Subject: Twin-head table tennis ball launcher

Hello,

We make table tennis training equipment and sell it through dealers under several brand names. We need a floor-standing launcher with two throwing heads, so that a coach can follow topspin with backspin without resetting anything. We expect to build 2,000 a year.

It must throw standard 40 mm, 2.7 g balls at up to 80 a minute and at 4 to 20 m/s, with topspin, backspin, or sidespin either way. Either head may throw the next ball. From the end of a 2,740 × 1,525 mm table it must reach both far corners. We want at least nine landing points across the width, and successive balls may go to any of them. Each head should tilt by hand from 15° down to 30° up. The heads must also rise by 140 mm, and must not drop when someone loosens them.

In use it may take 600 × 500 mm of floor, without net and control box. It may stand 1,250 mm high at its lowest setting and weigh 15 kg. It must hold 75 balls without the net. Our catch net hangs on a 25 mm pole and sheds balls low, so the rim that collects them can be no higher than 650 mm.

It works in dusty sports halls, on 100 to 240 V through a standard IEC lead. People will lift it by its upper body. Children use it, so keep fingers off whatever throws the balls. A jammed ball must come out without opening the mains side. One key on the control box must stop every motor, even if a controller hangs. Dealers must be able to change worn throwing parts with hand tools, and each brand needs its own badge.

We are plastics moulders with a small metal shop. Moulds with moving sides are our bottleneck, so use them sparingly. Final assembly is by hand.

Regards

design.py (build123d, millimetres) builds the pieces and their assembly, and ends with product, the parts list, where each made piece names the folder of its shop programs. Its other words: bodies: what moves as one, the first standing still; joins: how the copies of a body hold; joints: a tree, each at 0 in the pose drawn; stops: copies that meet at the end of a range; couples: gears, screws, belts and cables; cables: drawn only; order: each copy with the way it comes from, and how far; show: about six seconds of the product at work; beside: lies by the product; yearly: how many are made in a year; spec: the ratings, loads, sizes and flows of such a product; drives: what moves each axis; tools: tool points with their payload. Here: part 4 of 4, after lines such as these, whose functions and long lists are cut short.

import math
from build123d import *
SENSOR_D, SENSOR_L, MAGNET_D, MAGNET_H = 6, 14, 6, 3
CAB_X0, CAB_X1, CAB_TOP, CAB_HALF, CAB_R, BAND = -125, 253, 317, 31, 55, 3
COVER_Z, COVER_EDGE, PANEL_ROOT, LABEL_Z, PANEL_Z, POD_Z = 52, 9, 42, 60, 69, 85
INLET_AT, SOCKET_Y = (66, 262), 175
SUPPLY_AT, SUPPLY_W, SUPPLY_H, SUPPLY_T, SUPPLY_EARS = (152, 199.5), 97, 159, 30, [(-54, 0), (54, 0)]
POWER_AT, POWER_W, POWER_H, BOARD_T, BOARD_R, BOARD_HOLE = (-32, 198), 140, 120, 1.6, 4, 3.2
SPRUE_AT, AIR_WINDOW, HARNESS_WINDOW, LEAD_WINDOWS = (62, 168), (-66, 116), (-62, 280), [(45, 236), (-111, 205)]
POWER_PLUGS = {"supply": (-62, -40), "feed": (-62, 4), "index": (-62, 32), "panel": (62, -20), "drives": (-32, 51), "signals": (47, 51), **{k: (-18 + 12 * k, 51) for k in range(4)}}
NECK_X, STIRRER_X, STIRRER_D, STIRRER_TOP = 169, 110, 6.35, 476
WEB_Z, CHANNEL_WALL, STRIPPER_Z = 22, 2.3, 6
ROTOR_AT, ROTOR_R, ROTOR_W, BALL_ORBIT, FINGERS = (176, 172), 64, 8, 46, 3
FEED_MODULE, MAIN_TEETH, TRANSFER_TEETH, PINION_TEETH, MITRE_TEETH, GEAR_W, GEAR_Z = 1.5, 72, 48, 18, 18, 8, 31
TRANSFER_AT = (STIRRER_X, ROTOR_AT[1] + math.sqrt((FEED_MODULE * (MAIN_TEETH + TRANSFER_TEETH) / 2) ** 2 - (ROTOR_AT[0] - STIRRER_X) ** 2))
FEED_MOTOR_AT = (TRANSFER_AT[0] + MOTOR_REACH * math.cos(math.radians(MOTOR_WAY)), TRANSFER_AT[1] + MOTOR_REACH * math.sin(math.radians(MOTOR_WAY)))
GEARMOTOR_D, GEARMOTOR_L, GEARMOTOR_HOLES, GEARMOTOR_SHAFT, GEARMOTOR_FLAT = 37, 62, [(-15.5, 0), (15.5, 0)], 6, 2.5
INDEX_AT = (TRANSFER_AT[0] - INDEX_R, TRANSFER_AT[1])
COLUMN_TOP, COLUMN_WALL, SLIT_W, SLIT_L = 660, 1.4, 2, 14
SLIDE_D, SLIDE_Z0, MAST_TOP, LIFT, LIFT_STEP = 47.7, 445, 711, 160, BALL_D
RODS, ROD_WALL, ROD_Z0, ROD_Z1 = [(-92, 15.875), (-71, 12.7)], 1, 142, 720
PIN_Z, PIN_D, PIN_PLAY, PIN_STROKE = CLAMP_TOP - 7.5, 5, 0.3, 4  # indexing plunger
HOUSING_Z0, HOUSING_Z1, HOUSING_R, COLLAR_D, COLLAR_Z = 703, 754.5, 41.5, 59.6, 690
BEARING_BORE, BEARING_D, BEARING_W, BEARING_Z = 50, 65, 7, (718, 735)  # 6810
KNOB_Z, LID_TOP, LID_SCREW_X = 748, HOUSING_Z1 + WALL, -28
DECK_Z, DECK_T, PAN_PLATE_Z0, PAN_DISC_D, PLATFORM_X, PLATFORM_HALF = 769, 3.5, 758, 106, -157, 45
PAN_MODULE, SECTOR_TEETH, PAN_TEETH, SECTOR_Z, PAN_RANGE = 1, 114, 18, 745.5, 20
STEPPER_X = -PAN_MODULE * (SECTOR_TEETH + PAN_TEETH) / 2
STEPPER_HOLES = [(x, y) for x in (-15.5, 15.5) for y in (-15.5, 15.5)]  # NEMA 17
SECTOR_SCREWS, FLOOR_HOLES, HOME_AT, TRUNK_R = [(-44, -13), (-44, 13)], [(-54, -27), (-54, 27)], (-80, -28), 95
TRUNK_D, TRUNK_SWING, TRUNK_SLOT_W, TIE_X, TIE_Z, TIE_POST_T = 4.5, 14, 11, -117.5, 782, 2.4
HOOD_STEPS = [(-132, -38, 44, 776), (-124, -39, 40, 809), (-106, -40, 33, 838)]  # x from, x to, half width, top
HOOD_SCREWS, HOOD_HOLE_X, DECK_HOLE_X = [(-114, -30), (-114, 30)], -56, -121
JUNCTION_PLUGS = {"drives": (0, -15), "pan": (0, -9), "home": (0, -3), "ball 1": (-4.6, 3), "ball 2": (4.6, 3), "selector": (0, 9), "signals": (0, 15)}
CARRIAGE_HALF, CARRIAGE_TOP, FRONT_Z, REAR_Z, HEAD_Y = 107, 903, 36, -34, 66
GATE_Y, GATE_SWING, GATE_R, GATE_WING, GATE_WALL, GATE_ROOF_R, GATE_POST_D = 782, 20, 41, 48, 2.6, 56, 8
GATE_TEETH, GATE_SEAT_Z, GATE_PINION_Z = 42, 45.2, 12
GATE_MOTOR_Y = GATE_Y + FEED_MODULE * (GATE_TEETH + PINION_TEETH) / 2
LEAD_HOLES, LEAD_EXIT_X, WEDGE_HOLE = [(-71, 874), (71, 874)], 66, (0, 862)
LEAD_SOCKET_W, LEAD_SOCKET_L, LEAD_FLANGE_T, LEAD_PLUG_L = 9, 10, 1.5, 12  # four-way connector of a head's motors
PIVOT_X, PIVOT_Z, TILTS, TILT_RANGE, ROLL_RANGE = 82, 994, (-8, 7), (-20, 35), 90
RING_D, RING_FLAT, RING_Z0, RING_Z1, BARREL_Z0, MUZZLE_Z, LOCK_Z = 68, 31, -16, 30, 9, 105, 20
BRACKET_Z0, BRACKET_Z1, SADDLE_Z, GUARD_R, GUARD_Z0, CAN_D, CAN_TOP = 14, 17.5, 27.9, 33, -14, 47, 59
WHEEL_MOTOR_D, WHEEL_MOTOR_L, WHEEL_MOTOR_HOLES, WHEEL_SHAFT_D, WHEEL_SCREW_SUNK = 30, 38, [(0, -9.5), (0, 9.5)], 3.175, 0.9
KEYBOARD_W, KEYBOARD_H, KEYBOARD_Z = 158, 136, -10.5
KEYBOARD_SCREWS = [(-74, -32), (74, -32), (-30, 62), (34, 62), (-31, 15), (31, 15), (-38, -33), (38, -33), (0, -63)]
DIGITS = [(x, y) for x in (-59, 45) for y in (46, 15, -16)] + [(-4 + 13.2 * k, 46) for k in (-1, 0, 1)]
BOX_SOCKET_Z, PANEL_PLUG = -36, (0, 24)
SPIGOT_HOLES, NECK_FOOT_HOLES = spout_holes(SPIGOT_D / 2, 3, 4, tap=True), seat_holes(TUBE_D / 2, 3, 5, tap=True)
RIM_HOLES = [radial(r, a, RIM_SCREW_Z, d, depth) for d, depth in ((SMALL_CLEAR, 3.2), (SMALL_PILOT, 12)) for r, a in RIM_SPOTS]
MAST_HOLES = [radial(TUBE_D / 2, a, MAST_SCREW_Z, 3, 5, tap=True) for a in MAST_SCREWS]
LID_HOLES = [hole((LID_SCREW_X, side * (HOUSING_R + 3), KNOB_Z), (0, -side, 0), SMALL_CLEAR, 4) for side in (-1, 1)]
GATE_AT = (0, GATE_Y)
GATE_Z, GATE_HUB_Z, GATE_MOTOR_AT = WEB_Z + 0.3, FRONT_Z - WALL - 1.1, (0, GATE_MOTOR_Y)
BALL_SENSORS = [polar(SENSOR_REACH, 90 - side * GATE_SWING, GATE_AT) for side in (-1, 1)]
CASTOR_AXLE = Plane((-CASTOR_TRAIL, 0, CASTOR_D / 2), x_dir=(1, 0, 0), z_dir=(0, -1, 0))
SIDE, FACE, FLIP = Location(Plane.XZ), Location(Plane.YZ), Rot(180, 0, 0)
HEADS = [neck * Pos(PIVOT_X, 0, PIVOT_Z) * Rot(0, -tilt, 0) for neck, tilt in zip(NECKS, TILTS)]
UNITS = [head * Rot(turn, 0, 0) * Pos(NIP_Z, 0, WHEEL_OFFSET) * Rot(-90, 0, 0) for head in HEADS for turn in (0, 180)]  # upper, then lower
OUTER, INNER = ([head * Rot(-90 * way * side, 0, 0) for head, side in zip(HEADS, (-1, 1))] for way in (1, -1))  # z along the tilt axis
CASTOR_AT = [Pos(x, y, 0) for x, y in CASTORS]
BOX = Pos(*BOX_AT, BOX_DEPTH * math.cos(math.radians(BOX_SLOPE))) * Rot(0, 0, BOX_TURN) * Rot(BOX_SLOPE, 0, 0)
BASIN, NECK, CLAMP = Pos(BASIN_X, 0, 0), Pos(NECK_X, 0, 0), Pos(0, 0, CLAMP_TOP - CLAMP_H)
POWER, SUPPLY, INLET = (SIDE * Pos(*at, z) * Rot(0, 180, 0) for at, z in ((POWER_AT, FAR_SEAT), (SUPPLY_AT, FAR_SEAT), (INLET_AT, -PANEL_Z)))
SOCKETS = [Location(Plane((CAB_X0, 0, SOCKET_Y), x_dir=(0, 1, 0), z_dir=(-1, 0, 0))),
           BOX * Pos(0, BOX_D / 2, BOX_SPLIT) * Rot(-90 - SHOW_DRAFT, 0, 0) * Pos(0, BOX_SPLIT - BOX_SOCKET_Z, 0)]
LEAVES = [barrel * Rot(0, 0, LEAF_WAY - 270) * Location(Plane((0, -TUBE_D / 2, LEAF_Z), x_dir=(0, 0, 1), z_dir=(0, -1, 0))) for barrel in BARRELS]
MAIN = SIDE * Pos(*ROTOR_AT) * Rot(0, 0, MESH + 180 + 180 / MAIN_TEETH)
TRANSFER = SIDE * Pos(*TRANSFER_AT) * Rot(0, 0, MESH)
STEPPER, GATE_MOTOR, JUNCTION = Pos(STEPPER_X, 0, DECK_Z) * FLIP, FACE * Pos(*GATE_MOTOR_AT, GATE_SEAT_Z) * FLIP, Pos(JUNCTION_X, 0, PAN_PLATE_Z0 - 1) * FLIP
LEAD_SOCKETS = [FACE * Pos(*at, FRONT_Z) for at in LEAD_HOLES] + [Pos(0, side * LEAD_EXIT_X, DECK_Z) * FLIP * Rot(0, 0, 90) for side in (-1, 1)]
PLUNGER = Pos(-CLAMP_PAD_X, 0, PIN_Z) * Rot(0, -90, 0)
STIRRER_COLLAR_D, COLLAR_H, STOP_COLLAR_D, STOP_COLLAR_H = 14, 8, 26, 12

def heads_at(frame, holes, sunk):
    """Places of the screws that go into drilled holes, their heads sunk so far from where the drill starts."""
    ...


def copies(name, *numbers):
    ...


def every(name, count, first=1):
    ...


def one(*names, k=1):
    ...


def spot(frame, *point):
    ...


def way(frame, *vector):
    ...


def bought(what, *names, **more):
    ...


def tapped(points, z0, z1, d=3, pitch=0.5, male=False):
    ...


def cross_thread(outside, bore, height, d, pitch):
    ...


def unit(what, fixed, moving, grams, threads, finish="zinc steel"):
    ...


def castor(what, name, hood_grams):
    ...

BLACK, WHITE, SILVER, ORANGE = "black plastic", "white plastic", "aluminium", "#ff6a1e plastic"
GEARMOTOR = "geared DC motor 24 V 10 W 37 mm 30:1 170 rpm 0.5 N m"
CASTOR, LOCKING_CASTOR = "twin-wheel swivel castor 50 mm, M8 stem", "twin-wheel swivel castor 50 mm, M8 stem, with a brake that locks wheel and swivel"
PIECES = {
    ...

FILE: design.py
    **bought("push-on washer 6", "Feed pinion washer", finish="blackened steel", material="spring steel", grams=0.3),
    **bought("push-on washer 5", "Pan pinion washer", finish="blackened steel", material="spring steel", grams=0.2),
    **bought("flanged nylon bush 8 x 12 x 8", "Bush", finish=WHITE, material="PA6", grams=0.7),  # dry-running, so no oil reaches balls or housings
    **bought("flanged nylon bush 6.35 x 9.53 x 6.35", "Stirrer bush", finish=WHITE, material="PA6", grams=0.4),
    **bought("ribbed cable bushing for 5/8 inch tube", "Guide rod ferrule", finish=BLACK, material="PA6", grams=0.4),
    **bought("ribbed cable bushing for 1/2 inch tube", "Cable rod ferrule", finish=BLACK, material="PA6", grams=0.3),
    **bought("cable tie 2.5", "Cable tie", finish=BLACK, material="PA6", grams=0.1),  # drawn tight on each wheel motor's lead, behind the can's wall
    **bought("cable tie 2.5", "Trunk tie", finish=BLACK, material="PA6", grams=0.1),
    **bought("shaft collar 6.35 x 14 x 8", "Stirrer collar", finish="zinc steel", material="steel", grams=7, threads=cross_thread(STIRRER_COLLAR_D, STIRRER_D, COLLAR_H, 3, 0.5)),
    **bought("shaft collar 15.875 x 26 x 12", "Stop collar", finish="zinc steel", material="steel", grams=31, threads=cross_thread(STOP_COLLAR_D, RODS[0][1], STOP_COLLAR_H, 5, 0.8)),
    **bought("ball bearing 6810-ZZ 50 x 65 x 7", "Pan bearing outer", finish="steel", material="steel", grams=32),
    **bought("ball bearing 6810-ZZ 50 x 65 x 7", "Pan bearing inner", finish="steel", material="steel", grams=20),
    **castor(CASTOR, "Castor", 28),
    **castor(LOCKING_CASTOR, "Locking castor", 36),  # the two on the far side
    **unit(GEARMOTOR, "Feed motor", "Feed motor shaft", (194, 6), tapped(GEARMOTOR_HOLES, 0, -6)),
    **unit(GEARMOTOR + " with encoder", "Selector motor", "Selector motor shaft", (199, 6), tapped(GEARMOTOR_HOLES, 0, -6)),
    **unit("stepper motor NEMA 17 24 V 1 A 0.4 N m", "Pan motor", "Pan motor shaft", (275, 5), tapped(STEPPER_HOLES, 0, -4.5), "blackened steel"),
    **unit("brushed DC motor 24 V 20 W 10000 rpm 30 mm with suppression capacitor", "Wheel motor", "Wheel motor shaft", (90, 1.5), tapped(WHEEL_MOTOR_HOLES, 0, -4)),
    **bought("coiled steel wire hose 43 mm, flexible", "Right hose", "Left hose", finish="stainless steel", material="spring steel", grams=70, flexible=True),
    **bought("Hall switch 5 V, 6 mm barrel", "Hall switch", finish=BLACK, material="PBT", grams=2),
    **bought("reflective infrared sensor 5 V, 6 mm barrel", "Ball sensor", finish=BLACK, material="PBT", grams=2),
    **bought("enclosed power supply 100-240 V to 24 V 8.8 A 210 W, with mounting flanges", "Power supply", finish="zinc steel", material="steel", grams=520),
    **bought("IEC C14 mains inlet 250 V with switch and 3.15 A fuse", "Mains inlet", finish=BLACK, material="PA6", grams=30),
    **bought("D-sub 9 socket", "Control socket", finish="zinc steel", material="steel", grams=7),
    **bought("keyed snap-in panel socket, 4-way 3 A", "Lead socket", finish=BLACK, material="PA6", grams=1),
    **bought("keyed latching plug, 4-way 3 A", "Lead plug", finish=BLACK, material="PA6", grams=1),
    **bought("seven-segment LED digit 14 mm, common cathode", "Digit", finish="#20282a plastic", material="epoxy", grams=2),
}

HANDS, WHEELS = ("right", "left"), ["right upper wheel", "right lower wheel", "left upper wheel", "left lower wheel"]
TYRES = ["Upper tyre-1", "Lower tyre-1", "Upper tyre-2", "Lower tyre-2"]
HOSES = one("Right hose", "Left hose")
CASTOR_SETS = [one(f"{name} stem", f"{name} hood", f"{name} wheels", k=k) for k in (1, 2) for name in ("Castor", "Locking castor")]


def unit_copies(k):
    return one("Motor bracket", "Wheel motor", "Wheel guard", "Motor cap", "Cable tie", k=k) + every("Bracket screw", 2, 2 * k - 1) + every("Wheel motor screw", 2, 2 * k - 1) + every("Guard screw", 3, 3 * k - 2) + every("Cap screw", 3, 3 * k - 2)


BODIES = {
    "cabinet": ["Base-1", "Frame-1"],
    "feed rotor": one("Feed rotor", "Feeder shaft", "Main gear", "Gear clip"),
    "transfer shaft": one("Drive mitre gear", "Transfer gear") + one("Feeder shaft", "Gear clip", k=2) + every("Magnet", 2),
    "feed motor": one("Feed motor shaft", "Feed pinion", "Feed pinion washer"),
    "stirrer": one("Stirrer shaft", "Stirrer mitre gear", "Stirrer wire", "Wire set screw", "Stirrer collar", "Collar set screw", "Stirrer clip"),
    "height pin": one("Height pin"),
    "mast": one("Upper column", "Guide rod", "Cable rod", "Stop collar", "Stop set screw", "Pan housing", "Bearing spacer", "Bearing keeper", "Pan sector", "Pan knob", "Pull ring", "Pan knob nut", "Pan lid") + ["Magnet-3"]
            + [c for name in ("Guide rod ferrule", "Cable rod ferrule", "Column screw", "Pan bearing outer", "Sector screw", "Lid screw") for c in every(name, 2)] + every("Keeper screw", 4),
    "carriage": one("Pan hub", "Hub snap ring", "Pan plate", "Pan motor", "Pan motor cover", "Junction board", "Trunk tie", "Rear box", "Carriage front", "Carriage rear", "Selector motor", "Selector cover")
                + [c for name in ("Pan bearing inner", "Motor cover screw", "Junction screw", "Rear box screw", "Shell screw", "Ball sensor", "Neck base", "Right arm", "Left arm", "Right trim", "Left trim")
                   for c in every(name, 2)]
                + [c for name in ("Hub screw", "Pan motor screw", "Lead socket", "Lead plug") for c in every(name, 4)]
                + HOSES + ["Hall switch-2"] + every("Carriage screw", 6) + every("Selector cover screw", 3) + copies("Gearmotor screw", 3, 4),
    "pan motor": one("Pan motor shaft", "Pan pinion", "Pan pinion washer"),
    "gate": one("Selector gate"),
    "selector motor": one("Selector motor shaft", "Selector pinion"),
    **{f"{hand} neck": one("Tilt ring", "Dial", "Dial nut", "Dial face", "Tilt washer", "Tilt nut", "Roll lock nut", "Roll lock screw", k=k) + copies("Tilt bolt", k, k + 2) + copies("Friction washer", k, k + 2)
       for k, hand in enumerate(HANDS, 1)},
    **{f"{hand} head": one("Barrel", "Roll collar", "Ball spring", "Spring screw", k=k) + unit_copies(2 * k - 1) + unit_copies(2 * k) for k, hand in enumerate(HANDS, 1)},
    **{wheel: one("Wheel motor shaft", "Wheel adapter", "Adapter set screw", "Wheel hub", "Wheel washer", "Wheel screw", k=k) + [TYRES[k - 1]] for k, wheel in enumerate(WHEELS, 1)},
    **{f"castor {k}": [hood] for k, (_, hood, _) in enumerate(CASTOR_SETS, 1)},
    **{f"castor wheel {k}": [wheels] for k, (_, _, wheels) in enumerate(CASTOR_SETS, 1)},
}

JOINS = [
    *[[f"Bush-{k}", "Frame-1" if k < 3 else "Feed cover-1", "press"] for k in range(1, 5)],
    *[[*one(a, b), how] for a, b, how in [
        ("Feed rotor", "Feeder shaft", "press"), ("Feed pinion", "Feed motor shaft", "press"), ("Selector pinion", "Selector motor shaft", "press"), ("Hall switch", "Feed cover", "glue"),
        ("Badge bezel", "Near cover", "glue"), ("Badge disc", "Badge bezel", "glue"), ("Mains inlet", "Far cover", "snap"), ("Stirrer bush", "Frame", "press"),
        ("Clamp front", "Column", "clamp"), ("Clamp rear", "Column", "clamp"), ("Guide rod", "Pan housing", "glue"), ("Cable rod", "Pan housing", "glue"),
        ("Pan pinion", "Pan motor shaft", "press"), ("Overlay", "Control top", "glue"), ("Keymat", "Control top", "press"),
        ("Feed pinion washer", "Feed motor shaft", "press"), ("Pan pinion washer", "Pan motor shaft", "press"), ("Hub snap ring", "Pan hub", "snap"), ("Trunk tie", "Pan plate", "tie"),
        ("Pull ring", "Pan knob", "linked")]],
    *[[f"Insert-{k}", "Feed cover-1" if k < 3 else "Near cover-1", "press"] for k in range(1, 7)],
    ["Drive mitre gear-1", "Feeder shaft-2", "press"], ["Stirrer bush-2", "Basin-1", "press"], ["Magnet-3", "Pan lid-1", "glue"], ["Hall switch-2", "Pan plate-1", "glue"],
    *[[f"{a}-{k}", f"{b}-1", how] for k in (1, 2) for a, b, how in [
        ("Magnet", "Transfer gear", "glue"), ("Pan bearing outer", "Pan housing", "press"), ("Ball sensor", "Carriage rear", "glue"), ("Pan bearing inner", "Pan hub", "press"),
        ("Guide rod ferrule", "Guide rod", "press"), ("Cable rod ferrule", "Cable rod", "press"), ("Band clamp", "Column", "clamp"), ("Band clamp", "Mast post", "clamp"), ("Lead socket", "Carriage front", "snap")]],
    *[[*one("Lead plug", "Lead socket", k=k), "press"] for k in range(1, 5)],
    *[[*one(a, b, k=k), how] for k in (1, 2) for a, b, how in [
        ("Right trim", "Right arm", "glue"), ("Left trim", "Left arm", "glue"), ("Dial face", "Dial", "glue"), ("Roll collar", "Barrel", "glue")]],
    *[[hose, f"{seat}-{k}", "glue"] for k, hose in enumerate(HOSES, 1) for seat in ("Neck base", "Tilt ring")],
    *[[tyre, f"Wheel hub-{k}", "overmould"] for k, tyre in enumerate(TYRES, 1)],
    *[[digit, "Panel board-1", "solder"] for digit in every("Digit", len(DIGITS))],
]


def hinge(name, parent, child, at, axis, **more):
    return {"name": name, "type": "hinge", "on": parent, "moves": child, "at": at, "axis": axis, **more}


X, Y, Z = [1, 0, 0], [0, 1, 0], [0, 0, 1]
TILT_ENDS = [[end - tilt for end in TILT_RANGE] for tilt in TILTS]
ROLL_ASIDE = (30, 30)  # one head rolls all the way at playing tilts when the other's motors are turned aside by so much
JOINTS = [
    hinge("feed", "cabinet", "feed rotor", spot(SIDE, *ROTOR_AT), Y),
    hinge("transfer", "cabinet", "transfer shaft", spot(SIDE, *TRANSFER_AT), Y),
    hinge("feed motor", "cabinet", "feed motor", spot(SIDE, *FEED_MOTOR_AT, WEB_Z), Y),
    hinge("stirrer", "cabinet", "stirrer", [STIRRER_X, 0, CAB_TOP], Z),
    {"name": "height", "type": "slide", "on": "cabinet", "moves": "mast", "at": [0, 0, COLUMN_TOP], "axis": Z, "range": [0, LIFT], "holds_by": one("Clamp front", "Upper column"),
     "after": {"height pin": PIN_STROKE}},  # the pin carries the mast while the clamp is slack, and catches it at the next hole
    {"name": "height pin", "type": "slide", "on": "cabinet", "moves": "height pin", "at": spot(PLUNGER, 0, 0, 7), "axis": [-1, 0, 0], "range": [0, PIN_STROKE]},
    hinge("pan", "mast", "carriage", [0, 0, BEARING_Z[1]], Z, range=[-PAN_RANGE, PAN_RANGE]),
    hinge("pan motor", "carriage", "pan motor", [STEPPER_X, 0, DECK_Z], Z),
    hinge("selector", "carriage", "gate", spot(FACE, *GATE_AT, GATE_Z + 5), X, range=[-2 * GATE_SWING, 0]),
    hinge("selector motor", "carriage", "selector motor", spot(GATE_MOTOR, 0, 0, 0), X),
    *[hinge(f"{hand} tilt", "carriage", f"{hand} neck", spot(HEADS[k], 0, 0, 0), [0, -1, 0], range=TILT_ENDS[k], flexes=HOSES[k], holds_by=[f"Friction washer-{k + 1}", ("Right arm-1", "Left arm-2")[k]])
      for k, hand in enumerate(HANDS)],
    *[hinge(f"{hand} roll", f"{hand} neck", f"{hand} head", spot(HEADS[k], LOCK_Z, 0, 0), way(HEADS[k], *X), range=[-ROLL_RANGE, ROLL_RANGE], holds_by=one("Roll lock screw", "Barrel", k=k + 1),
            after={f"{HANDS[1 - k]} roll": ROLL_ASIDE[1 - k]}) for k, hand in enumerate(HANDS)],
    *[hinge(wheel, f"{HANDS[k // 2]} head", wheel, spot(UNITS[k], 0, 0, BRACKET_Z1), way(UNITS[k], 0, 0, -1)) for k, wheel in enumerate(WHEELS)],
    *[joint for k, (at, (stem, hood, wheels)) in enumerate(zip(CASTOR_AT, CASTOR_SETS), 1) for joint in (
        hinge(f"castor swivel {k}", "cabinet", f"castor {k}", spot(at, 0, 0, 45), Z, **({} if k % 2 else {"holds_by": [hood, stem]})),
        hinge(f"castor wheel {k}", f"castor {k}", f"castor wheel {k}", spot(at, *CASTOR_AXLE.origin), way(at, *Y), **({} if k % 2 else {"holds_by": [wheels, hood]})))],
]
STOPS = [{"joint": "height", "at": 0, "between": one("Upper column", "Clamp front")}, {"joint": "height", "at": LIFT, "between": one("Stop collar", "Frame")},
         *[{"joint": f"{hand} tilt", "at": end, "between": one("Tilt ring", "Right arm", k=k + 1)} for k, hand in enumerate(HANDS) for end in TILT_ENDS[k]],
         *[{"joint": f"{hand} roll", "at": end, "between": one("Roll collar", "Tilt ring", k=k + 1)} for k, hand in enumerate(HANDS) for end in (-ROLL_RANGE, ROLL_RANGE)]]
COUPLES = [
    {"follows": "transfer", "drive": "feed", "ratio": -MAIN_TEETH / TRANSFER_TEETH, "between": one("Transfer gear", "Main gear")},
    {"follows": "feed motor", "drive": "transfer", "ratio": -TRANSFER_TEETH / PINION_TEETH, "between": one("Feed pinion", "Transfer gear")},
    {"follows": "stirrer", "drive": "transfer", "ratio": -1, "between": one("Stirrer mitre gear", "Drive mitre gear")},
    {"follows": "pan motor", "drive": "pan", "ratio": SECTOR_TEETH / PAN_TEETH, "between": one("Pan pinion", "Pan sector")},
    {"follows": "selector motor", "drive": "selector", "ratio": -GATE_TEETH / PINION_TEETH, "between": one("Selector pinion", "Selector gate")},
]
DRIVES = [
    {"joint": "feed", "by": one("Feed motor", "Feed motor shaft"), "rated": 1, "peak": 2, "speed": 250},  # 0.48 s a ball and 0.15 s for the gate: 95 balls a minute
    {"joint": "pan", "by": one("Pan motor", "Pan motor shaft"), "rated": 1, "peak": 1.8, "speed": 120},
    {"joint": "selector", "by": one("Selector motor", "Selector motor shaft"), "rated": 0.3, "peak": 0.5, "speed": 430},
    *[{"joint": wheel, "by": one("Wheel motor", "Wheel motor shaft", k=k), "rated": 0.018, "peak": 0.04, "speed": 60000} for k, wheel in enumerate(WHEELS, 1)],
]


def put(names, source=None, travel=30, **more):
    return {"put": [names] if isinstance(names, str) else names, **({"from": source, "travel": travel} if source else {}), **more}


def group(name, *steps):
    return {"group": name, "steps": list(steps)}


def each(name, places, travel=20, first=1):
    """Screws that go in along their own axes."""
    return [put(f"{name}-{k}", way(place, *Z), travel) for k, place in enumerate(places, first)]


UP, DOWN, NEAR, FAR, AHEAD, BEHIND = Z, [0, 0, -1], [0, -1, 0], Y, X, [-1, 0, 0]


def unit_steps(k):
    motor, wheel = way(UNITS[k - 1], *UP), way(UNITS[k - 1], *DOWN)
    return [group(f"wheel {k}", put(f"Wheel hub-{k}"), put(TYRES[k - 1], motor, 20)),
            group(f"wheel unit {k}", put(f"Motor bracket-{k}"), put(one("Wheel motor", "Wheel motor shaft", k=k), motor, 70), put(every("Wheel motor screw", 2, 2 * k - 1), wheel),
                  put(f"Wheel adapter-{k}", wheel), put(f"Adapter set screw-{k}", way(UNITS[k - 1], *X), 40), put(f"@wheel {k}", wheel),
                  put(f"Wheel washer-{k}", wheel), put(f"Wheel screw-{k}", wheel), put(f"Wheel guard-{k}", wheel, 40),
                  put(every("Guard screw", 3, 3 * k - 2), motor, 60), put(f"Cable tie-{k}", in_place="tied"), put(f"Motor cap-{k}", motor), put(every("Cap screw", 3, 3 * k - 2), motor))]


def head_steps(k):
    head, outer, inner = HEADS[k - 1], way(OUTER[k - 1], *Z), way(INNER[k - 1], *Z)
    ahead, behind, under = way(head, *AHEAD), way(head, *BEHIND), way(head, *DOWN)
    units = [step for u in (2 * k - 1, 2 * k) for step in (put(f"@wheel unit {u}", path=[way(UNITS[u - 1], 0, 0, 1.9), way(UNITS[u - 1], 0, -60, 0)]), put(every("Bracket screw", 2, 2 * u - 1), way(UNITS[u - 1], *UP), 50))]
    return [*unit_steps(2 * k - 1), *unit_steps(2 * k),
            group(f"head {k}", put(f"Barrel-{k}"), *[put(name, way(LEAVES[k - 1], *UP)) for name in one("Ball spring", "Spring screw", k=k)], put(f"Roll collar-{k}", behind, 40), *units),
            group(f"dial {k}", put(f"Dial-{k}"), put(f"Dial nut-{k}", outer), put(f"Dial face-{k}", outer)),
            group(f"neck {k}", put(f"Tilt ring-{k}"), put(f"Roll lock nut-{k}", behind, 50),
                  *[put(f"Tilt bolt-{n}", path=[way(side, 0, 0, -42), way(head, -40, 0, 0)]) for n, side in ((k, OUTER[k - 1]), (k + 2, INNER[k - 1]))],
                  put(HOSES[k - 1], behind), put(f"Friction washer-{k}", outer, 35), put(f"Friction washer-{k + 2}", inner, 35), put(f"Right arm-{k}", NEAR, 40), put(f"Left arm-{k}", FAR, 40),
                  put(f"Right trim-{k}", NEAR), put(f"Left trim-{k}", FAR), put(f"@dial {k}", outer), put(f"Tilt washer-{k}", inner), put(f"Tilt nut-{k}", inner), put(f"Neck base-{k}", DOWN, 40),
                  put(f"@head {k}", ahead, 40), put(f"Roll lock screw-{k}", under))]


ORDER = [
    put("Base plate-1"),
    *[put(names, DOWN, 15) for names in CASTOR_SETS],
    put("Base-1", UP), put("Frame-1", UP), put(every("Base bolt", 4), DOWN, 35),
    *[put(f"{name}-{k}", path=[[0, 0, lift], [0, -70, 0]]) for k in (2, 1, 4, 3) for name, lift in (("Base washer", 12.2), ("Base nut", 10.6))],
    put("Mast post-1", UP, 270), put(every("Post bolt", 2), DOWN),
    put(every("Bush", 2), NEAR, 70), put("Control socket-1", BEHIND), put(every("Socket screw", 2), BEHIND),
    group("rotor", put("Feeder shaft-1"), put("Feed rotor-1", FAR, 40)), put("@rotor", NEAR, 70),
    group("transfer", put("Feeder shaft-2"), put("Drive mitre gear-1", FAR)), put("@transfer", NEAR, 70),
    put("Stirrer bush-1", UP, 80), put("Stirrer mitre gear-1", NEAR, 60), put("Stirrer collar-1", NEAR, 50), put("Stirrer shaft-1", UP, 90), put("Stirrer clip-1", NEAR, 50), put("Collar set screw-1", NEAR),
    put("Feed lip-1", NEAR, 60), put("Lip screw-1", NEAR, 60),
    put("Column-1", UP, 50), *[put(name, UP, 340) for name in every("Band clamp", 2)], put("Post screw-1", BEHIND), put("Drop neck-1", UP), *each("Neck screw", heads_at(NECK, NECK_FOOT_HOLES, 0), 12),
    put("Plinth-1", UP, 390), put(every("Plinth screw", 3), NEAR, 45),
    group("feed cover", put("Feed cover-1"), put(copies("Bush", 3, 4), FAR), put("Hall switch-1", NEAR), put(one("Feed motor", "Feed motor shaft"), FAR), put(every("Gearmotor screw", 2), NEAR),
          put("Feed pawl-1", NEAR), put("Pawl screw-1", NEAR), put(every("Insert", 2), NEAR)),
    put("@feed cover", NEAR, 90), put(every("Feed cover screw", 4), NEAR, 50), put("Feed pinion-1", NEAR), put("Feed pinion washer-1", NEAR),
    group("transfer gear", put("Transfer gear-1"), put(every("Magnet", 2), FAR)), put("@transfer gear", NEAR), put("Main gear-1", NEAR),
    put("Gear clip-1", way(MAIN, *BEHIND), 15), put("Gear clip-2", way(TRANSFER, *BEHIND), 15), put(every("Jam door", 2), NEAR), put(every("Door screw", 2), NEAR),
    group("basin", put("Basin-1"), put("Stirrer bush-2", UP, 150), put("Basin rim-1", UP), *each("Rim screw", heads_at(BASIN, RIM_HOLES[:4], 0), 12)),
    put("@basin", UP, 300), *each("Spout screw", heads_at(NECK, SPIGOT_HOLES, 0), 12), put("Stirrer wire-1", path=[[6.5, 0, 0], [0, 0, 130]]), put("Wire set screw-1", UP, 120),
    group("clamp front", put("Clamp front-1"), put("Net clip-1", AHEAD), put(every("Net clip screw", 2), AHEAD)),
    put("Clamp rear-1", BEHIND), put("@clamp front", AHEAD), put(every("Clamp screw", 2), AHEAD),
    group("pan lid", put("Pan lid-1"), put("Magnet-3", UP)),
    group("hub", put("Pan hub-1"), put("Bearing keeper-1", DOWN), put(one("Pan bearing outer", "Pan bearing inner", k=2), DOWN), put("Bearing spacer-1", DOWN), put(one("Pan bearing outer", "Pan bearing inner"), DOWN), put("Hub snap ring-1", DOWN, 10)),
    group("mast", put("Pan housing-1"), put("Pan knob nut-1", UP), put("@hub", UP, 45), put(every("Keeper screw", 4), UP, 40),
          put("Pan sector-1", UP), put(every("Sector screw", 2), UP), put("Pan knob-1", AHEAD), put("Pull ring-1", in_place="threaded"), put("Upper column-1", DOWN), *each("Column screw", heads_at(Pos(), MAST_HOLES, 0), 12),
          put(one("Guide rod", "Cable rod"), DOWN), put(one("Guide rod ferrule", "Cable rod ferrule"), DOWN), put(one("Guide rod ferrule", "Cable rod ferrule", k=2), UP, 50),
          put("@pan lid", UP), *each("Lid screw", heads_at(Pos(), LID_HOLES, 0))),
    put("@mast", UP, 540), put("Stop collar-1", path=[[0, 0, -14], [0, -60, 0]]), put("Stop set screw-1", NEAR), put(one("Height plunger", "Height pin"), path=[[-8.5, 0, 0], [0, -50, 0]]),
    put("Power supply-1", FAR), put("Power board-1", FAR), put(every("Electrics screw", 6), FAR, 45),
    group("pan plate", put("Pan plate-1"), put("Hall switch-2", UP), put(one("Pan motor", "Pan motor shaft"), UP), put(every("Pan motor screw", 4), DOWN), put("Pan pinion-1", DOWN), put("Pan pinion washer-1", DOWN),
          put("Junction board-1", DOWN), put(every("Junction screw", 2), DOWN)),
    put("@pan plate", UP), put(every("Hub screw", 4), UP), put("Trunk tie-1", in_place="tied"),
    *head_steps(1), *head_steps(2),
    group("carriage rear", put("Carriage rear-1"), put(every("Ball sensor", 2), BEHIND)),
    group("carriage", put("Carriage front-1"), put(one("Selector motor", "Selector motor shaft"), AHEAD), put(copies("Gearmotor screw", 3, 4), BEHIND, 50), put("Selector pinion-1", BEHIND, 50),
          put("Selector cover-1", AHEAD, 75), put(every("Selector cover screw", 3), BEHIND, 50), put("Selector gate-1", BEHIND, 60), put(every("Lead socket", 2), AHEAD), put(copies("Lead socket", 3, 4), BEHIND),
          put("@carriage rear", BEHIND, 50), put(every("Shell screw", 2), BEHIND, 50)),
    put("@carriage", UP, 70), put(copies("Carriage screw", 5, 6), BEHIND, 50),  # the shut carriage, and then each neck, drops onto its lugs
    *[step for k in (1, 2) for step in (put(f"@neck {k}", UP), put(every("Carriage screw", 2, 2 * k - 1), BEHIND, 50))],
    put(every("Lead plug", 2), AHEAD, 10), put(copies("Lead plug", 3, 4), DOWN, 10),
    put("Pan motor cover-1", UP, 75), put(every("Motor cover screw", 2), DOWN), put("Rear box-1", DOWN), put(every("Rear box screw", 2), DOWN, 75),
    group("far cover", put("Far cover-1"), put("Mains inlet-1", FAR, 35)), put("@far cover", FAR, 45), put(every("Far cover screw", 4), FAR, 50),
    group("near cover", put("Near cover-1"), put(every("Insert", 4, 3), FAR), put("Badge bezel-1", NEAR), put("Badge disc-1", NEAR)), put("@near cover", NEAR), put(every("Near cover screw", 4), FAR, 100),
    group("panel board", put("Panel board-1"), put(every("Digit", len(DIGITS)), way(BOX, *UP))),
    group("control box", put("Control top-1"), put("Keymat-1", way(BOX, *DOWN)), put("@panel board", way(BOX, *DOWN)), put(every("Panel board screw", len(KEYBOARD_SCREWS)), way(BOX, *DOWN)),
          put("Control bottom-1", way(BOX, *DOWN)), put(every("Control box screw", 4), way(BOX, *DOWN), 60), put("Control socket-2", way(SOCKETS[1], *UP)), put(copies("Socket screw", 3, 4), way(SOCKETS[1], *UP)),
          put("Overlay-1", way(BOX, *UP))),
    put("@control box", UP),
]


def cable(d, *runs, finish="black rubber"):
    """Runs of (body, point, point, ...); a point of six numbers carries its direction."""
    return {"d": d, "finish": finish, "through": [[body, list(p[:3]), *([list(p[3:])] if p[3:] else [])] for body, *points in runs for p in points]}


def plug(name, *heading):
    return (*spot(POWER, *POWER_PLUGS[name], BOARD_T + 7), *heading)


def riser(name, x, rod, y):
    """From a plug of the power board through the harness window, and in a slack loop up into a rod."""
    z, loop = HARNESS_WINDOW[1] + math.copysign(3, y), (x - rod) / 2
    return [("cabinet", plug(name, *FAR), (x, 58, z - 16, *UP), (x, 42, z, *NEAR), (x, WEB_Z, z, *NEAR), (x, 1.5 * y + 2, z - 25, *DOWN)),
            ("mast", (x, y, ROD_Z0 - 10, *DOWN), (rod + loop, y, ROD_Z0 - 10 - loop, *BEHIND), (rod, y, ROD_Z0 - 10, *UP), (rod, y, ROD_Z0 + 10, *UP), (rod, y, ROD_Z1 + 3, *UP))]


HEAD_LOOPS = [  # from the carriage's front to each wheel motor, hanging free
    [(75, -69, 863), (115, -72, 846), (156, -70, 842), (186, -58, 856), (190, -40, 881), (166, -20, 916), (146, -11, 958)],
    [(72, -73, 871), (94, -81, 844), (104, -88, 792), (104, -100, 771), (106, -112, 790), (113, -117, 838), (128, -121, 885)],
    [(60, 72, 858), (86, 77, 820), (116, 88, 810), (143, 104, 839), (142, 117, 890), (150, 121, 970)],
    [(66, 67, 873), (110, 64, 852), (141, 60, 820), (138, 47, 803), (139, 34, 821), (156, 20, 876)]]
PAN_LOOPS = [[(22, -64, 726), (20, -57, 686), (-4, -47, 667), (-38, -33, 677)], [(34, -63, 726), (36, -56, 696), (10, -48, 680), (-32, -38, 682)],
             [(22, 64, 715), (12, 56, 687), (-12, 44, 672), (-42, 32, 680)], [(14, 62, 722), (2, 52, 684), (-16, 44, 662), (-44, 34, 670)]]


def plug_back(socket, across, *heading):
    """Where a lead leaves the plug in one of the carriage's sockets."""
    return (*spot(LEAD_SOCKETS[socket], across, 0, LEAD_FLANGE_T + LEAD_PLUG_L), *heading)


def mast_lead(k):
    """From the power board, up the cable rod and in a loop to the plug under the carriage."""
    side, pair = (-1, 1)[k // 2], (-1.6, 1.6)[k % 2]
    floor = (FLOOR_HOLES[0][0] + pair, side * FLOOR_HOLES[1][1])
    return cable(3, *riser(k, -49.6 + pair, RODS[1][0] + pair, side * 1.6), ("mast", (-62 + pair, side * 14, 738 - pair, 1, side * 1.5, 0), (*floor, HOUSING_Z0 + 12, *DOWN), (*floor, HOUSING_Z0, *DOWN)),
                 ("carriage", *PAN_LOOPS[k][::-1], plug_back(2 + k // 2, pair, *UP)))


def jumper(k):
    """Joins a head's two sockets inside the carriage, outside the ball's way."""
    side, (x, y), z = (-1, 1)[k], LEAD_HOLES[1], FRONT_Z - 7
    return cable(3.5, ("carriage", (0, side * LEAD_EXIT_X, DECK_Z + LEAD_SOCKET_L, *UP), (10, side * 72, 815), (z - 3, side * 92, 848), (z, side * 98, y - 12, *UP), (z, side * 86, y, 0, -side, 0),
                       (z, side * (x + LEAD_SOCKET_W / 2), y, 0, -side, 0)))


def head_lead(k):
    """From the plug on the carriage's front to a wheel motor."""
    pair, down = (-1.6, 1.6)[k % 2], (1, -1)[k % 2]
    into = way(UNITS[k], 0, -down, 0)
    return cable(3, ("carriage", plug_back(k // 2, pair, *AHEAD), *HEAD_LOOPS[k]),
                 (f"{HANDS[k // 2]} head", (*spot(UNITS[k], 0, down * (CAN_D / 2 + 6), CAN_TOP - 3.5), *into), (*spot(UNITS[k], 0, down * (CAN_D / 2 - 3), CAN_TOP - 3.5), *into),
                  spot(UNITS[k], 0, down * 10.5, BRACKET_Z1 + WHEEL_MOTOR_L + 1.7)))


def junction(name, y):
    """From the pan plate's hole at y, in a loop through the rear box, up to a header of the junction board."""
    top, end = Vector(DECK_HOLE_X - 6.5, y, PAN_PLATE_Z0 - 12), Vector(spot(JUNCTION, *JUNCTION_PLUGS[name], BOARD_T + 7))
    across = Vector(end.X - top.X, end.Y - top.Y)
    return (*top, *DOWN), (*(top + across / 2 - (0, 0, across.length / 2)), *across.normalized()), (*end, *UP)


def deck(y):
    return (DECK_HOLE_X - 2, y, DECK_Z - 2, -0.4, 0, -1)


def trunk(name, x, side):
    """It stands free from the guide rod's bushing, through the slots of lid and plate, to the tie: about 112 long over a span of 64 to 74, so the pan only sways its bend."""
    y, leg = side * (TRUNK_D + TIE_POST_T) / 2, RODS[0][0] + 2
    bend = (leg - TIE_X) / 2
    return cable(TRUNK_D, *riser(name, x, RODS[0][0], side * 2.4),
                 ("carriage", (leg, y, TIE_Z + 5, *UP), (leg - bend, y, TIE_Z + 5 + bend, *BEHIND), (TIE_X, y, TIE_Z + 5, *DOWN), (TIE_X, y, TIE_Z - 2, *DOWN), (DECK_HOLE_X - 1, y + side, DECK_Z - 3, -0.4, side * 0.2, -1),
                  *junction(name, side * 9)))


def hood_lead(d, name, deck_y, *points):
    """From the rear of the carriage over the pan motor, under its cover."""
    return cable(d, ("carriage", *points, (-75, (points[-1][1] + deck_y) / 2, 816, *BEHIND), (-100, deck_y, 807), (-114, deck_y, 788), deck(deck_y), *junction(name, deck_y + 2)))


SUPPLY_TOP, GATE_MOTOR_END = SUPPLY_AT[1] + SUPPLY_H / 2, GATE_SEAT_Z + GEARMOTOR_L
# Rails: 230 V from the inlet, through its switch and 3.15 A fuse, to the power supply, whose case is earthed; 24 V 8.8 A from there to the power board and its 8 A fuse; 5 V 1 A from a converter on each board.
# The motor rail, 24 V, lies behind a relay on the power board. The Start key pulls it in and its second contact holds it; the Stop key, or a parted link, drops it. Both keys are wired to the relay's
# transistor by cores of their own, past both controllers, and nothing runs until Start is pressed again.
# Wheel motors, 24 V 1.15 A each: one DRV8870 bridge each, limited to 1.85 A by its shunt. The controller reads the shunts and stops a head that stays at the limit for 0.5 s. Mast lead, jumper and head lead.
# Feed motor, 24 V 0.45 A, and selector motor, 0.2 A: one DRV8871 bridge each, which limits them to 0.53 and 0.27 A to spare balls and gears; the feed lead, and the drive trunk through the guide rod.
# Pan motor, 1 A a phase, 0.35 A from the rail: A4988 module, drive trunk. The trunks and the five leads of the carriage plug into the junction board in the rear box.
# Index switch, home switch, ball sensors and selector encoder, 5 V: inputs of the controller; the index lead and the signal trunk.
# Control box and controller, 24 V 0.25 A; RS-485 and the two stop cores: D-sub sockets.
# In all 5.9 A at rated load, and 8.8 A with every drive at its limit; the wheels are started one by one.
# Leads go through the rods and small holes with their contacts crimped on, which then click into their keyed housings.
CABLES = [
    *[cable(2.4, ("cabinet", (INLET_AT[0] + 7 * k - 7, PANEL_Z - 26, INLET_AT[1], *NEAR), (70 + 6 * k, 29 + 3 * k, 280, *UP), (110, 32 + 3 * k, 306 - 2 * k, *AHEAD), (168 + 8 * k, 42, 294, *DOWN),
                  (168 + 8 * k, 42, SUPPLY_TOP, *DOWN)), finish=colour)
      for k, colour in enumerate(("brown plastic", "blue plastic", "#8fb82a plastic"))],  # with a loop, so that the far cover can be laid aside
    *[cable(2.8, ("cabinet", (116 + 5 * k, 42, SUPPLY_TOP, *UP), (107 + k, 43, SUPPLY_TOP + 10 + 4 * k, *BEHIND), (98 - 3.5 * k, 46, SUPPLY_TOP - 2, *DOWN), (98 - 3.5 * k, 52, 190, *DOWN),
                  spot(POWER, POWER_PLUGS["supply"][0] - 4, POWER_PLUGS["supply"][1] - 2.5 + 5 * k, BOARD_T + 4) + BEHIND), finish=colour)
      for k, colour in enumerate(("black plastic", "red plastic"))],
    cable(3, ("cabinet", (FEED_MOTOR_AT[0], GEARMOTOR_L - WEB_Z, FEED_MOTOR_AT[1], *FAR), (50, 58, 203, *BEHIND), plug("feed", *NEAR))),
    cable(2.5, ("cabinet", (INDEX_AT[0], SENSOR_L + 1.5 - GEAR_Z, INDEX_AT[1], *FAR), (LEAD_WINDOWS[0][0], WEB_Z, LEAD_WINDOWS[0][1], *FAR), (48, 48, 237, *FAR), (39, 58, 233.5, -1, 0, -0.4), plug("index", *NEAR))),
    cable(3.5, ("cabinet", (CAB_X0 + 10, 0, SOCKET_Y, *AHEAD), (-105, 5, 189), (LEAD_WINDOWS[1][0], WEB_Z, LEAD_WINDOWS[1][1], *FAR), (-108, 44, 204), (-101, 57, 191, 0.5, 0, -1), plug("panel", *NEAR))),
    *[lead(k) for lead in (mast_lead, head_lead) for k in range(4)], jumper(0), jumper(1),
    trunk("drives", -57, -1), trunk("signals", -61.5, 1),
    cable(3.5, ("carriage", (STEPPER_X - 21.15, -12, 803, *BEHIND), (-110, -12, 791), deck(-12), *junction("pan", -15))),
    cable(2.5, ("carriage", (*HOME_AT, LID_TOP + 2 + SENSOR_L, *UP), (-92, -25, 790, *BEHIND), (-112, -18, 782), deck(-17), *junction("home", -19))),
    hood_lead(3.5, "selector", 11, (GATE_MOTOR_END, 0, GATE_MOTOR_Y, *AHEAD), (121, 0, GATE_MOTOR_Y + 13, *UP), (GATE_MOTOR_END, 0, GATE_MOTOR_Y + 26, *BEHIND), (60, 0, GATE_MOTOR_Y + 28, *BEHIND),
              (FRONT_Z, *WEDGE_HOLE, *BEHIND), (REAR_Z, *WEDGE_HOLE, *BEHIND), (HOOD_HOLE_X, 0, HOOD_STEPS[2][3] + 4, *DOWN), (HOOD_HOLE_X - 2, 1, 828)),
    *[hood_lead(2.5, f"ball {k}", 12 + 2.8 * k, (-WEB_Z - 1 - SENSOR_L, y, z, *BEHIND), (-48, y, z + 0.5, *BEHIND)) for k, (y, z) in enumerate(BALL_SENSORS, 1)],
    cable(3.5, ("cabinet", spot(SOCKETS[1], 0, 0, -10) + way(SOCKETS[1], *DOWN), spot(BOX, *PANEL_PLUG, KEYBOARD_Z - 7) + way(BOX, *UP))),
]

product = {
    "name": "Twin-head table tennis ball launcher robot",
    "yearly": 2000,
    "pieces": PIECES,
    "bodies": BODIES,
    "joins": JOINS,
    "joints": JOINTS,
    "stops": STOPS,
    "couples": COUPLES,
    "drives": DRIVES,
    "tools": [{"on": f"Barrel-{k}", "at": spot(head, MUZZLE_Z, 0, 0), "payload_kg": 0.0027} for k, head in enumerate(HEADS, 1)],
    "cables": CABLES,
    "order": ORDER,
    "beside": one("Control bottom"),
    "show": [
        {"move": {"height pin": PIN_STROKE}, "seconds": 0.2},
        {"move": {"right tilt": 18, "left tilt": -14, "height": 2 * LIFT_STEP}, "seconds": 1},
        {"move": {"height pin": 0}, "seconds": 0.2},
        {"move": {"feed": 120, "pan": -16, **{wheel: 1800 for wheel in WHEELS}}, "seconds": 1.2, "steady": True},
        {"move": {"selector": -2 * GATE_SWING, **{wheel: 2250 for wheel in WHEELS}}, "seconds": 0.3, "steady": True},  # the gate swings while the feed waits
        {"move": {"feed": 240, "pan": 16, **{wheel: 3600 for wheel in WHEELS}}, "seconds": 0.9, "steady": True},
        {"move": {"right tilt": 0, "left tilt": 0, "left roll": ROLL_ASIDE[1], "pan": 0}, "seconds": 0.7},
        {"move": {"right roll": -ROLL_RANGE, "selector": 0}, "seconds": 0.8},  # pure sidespin
        {"move": {"feed": 360, "pan": -10, **{wheel: 5400 for wheel in WHEELS}}, "seconds": 1.2, "steady": True},
    ],
    "spec": {"grams": 11400, "volts": 230, "watts": 165},
}
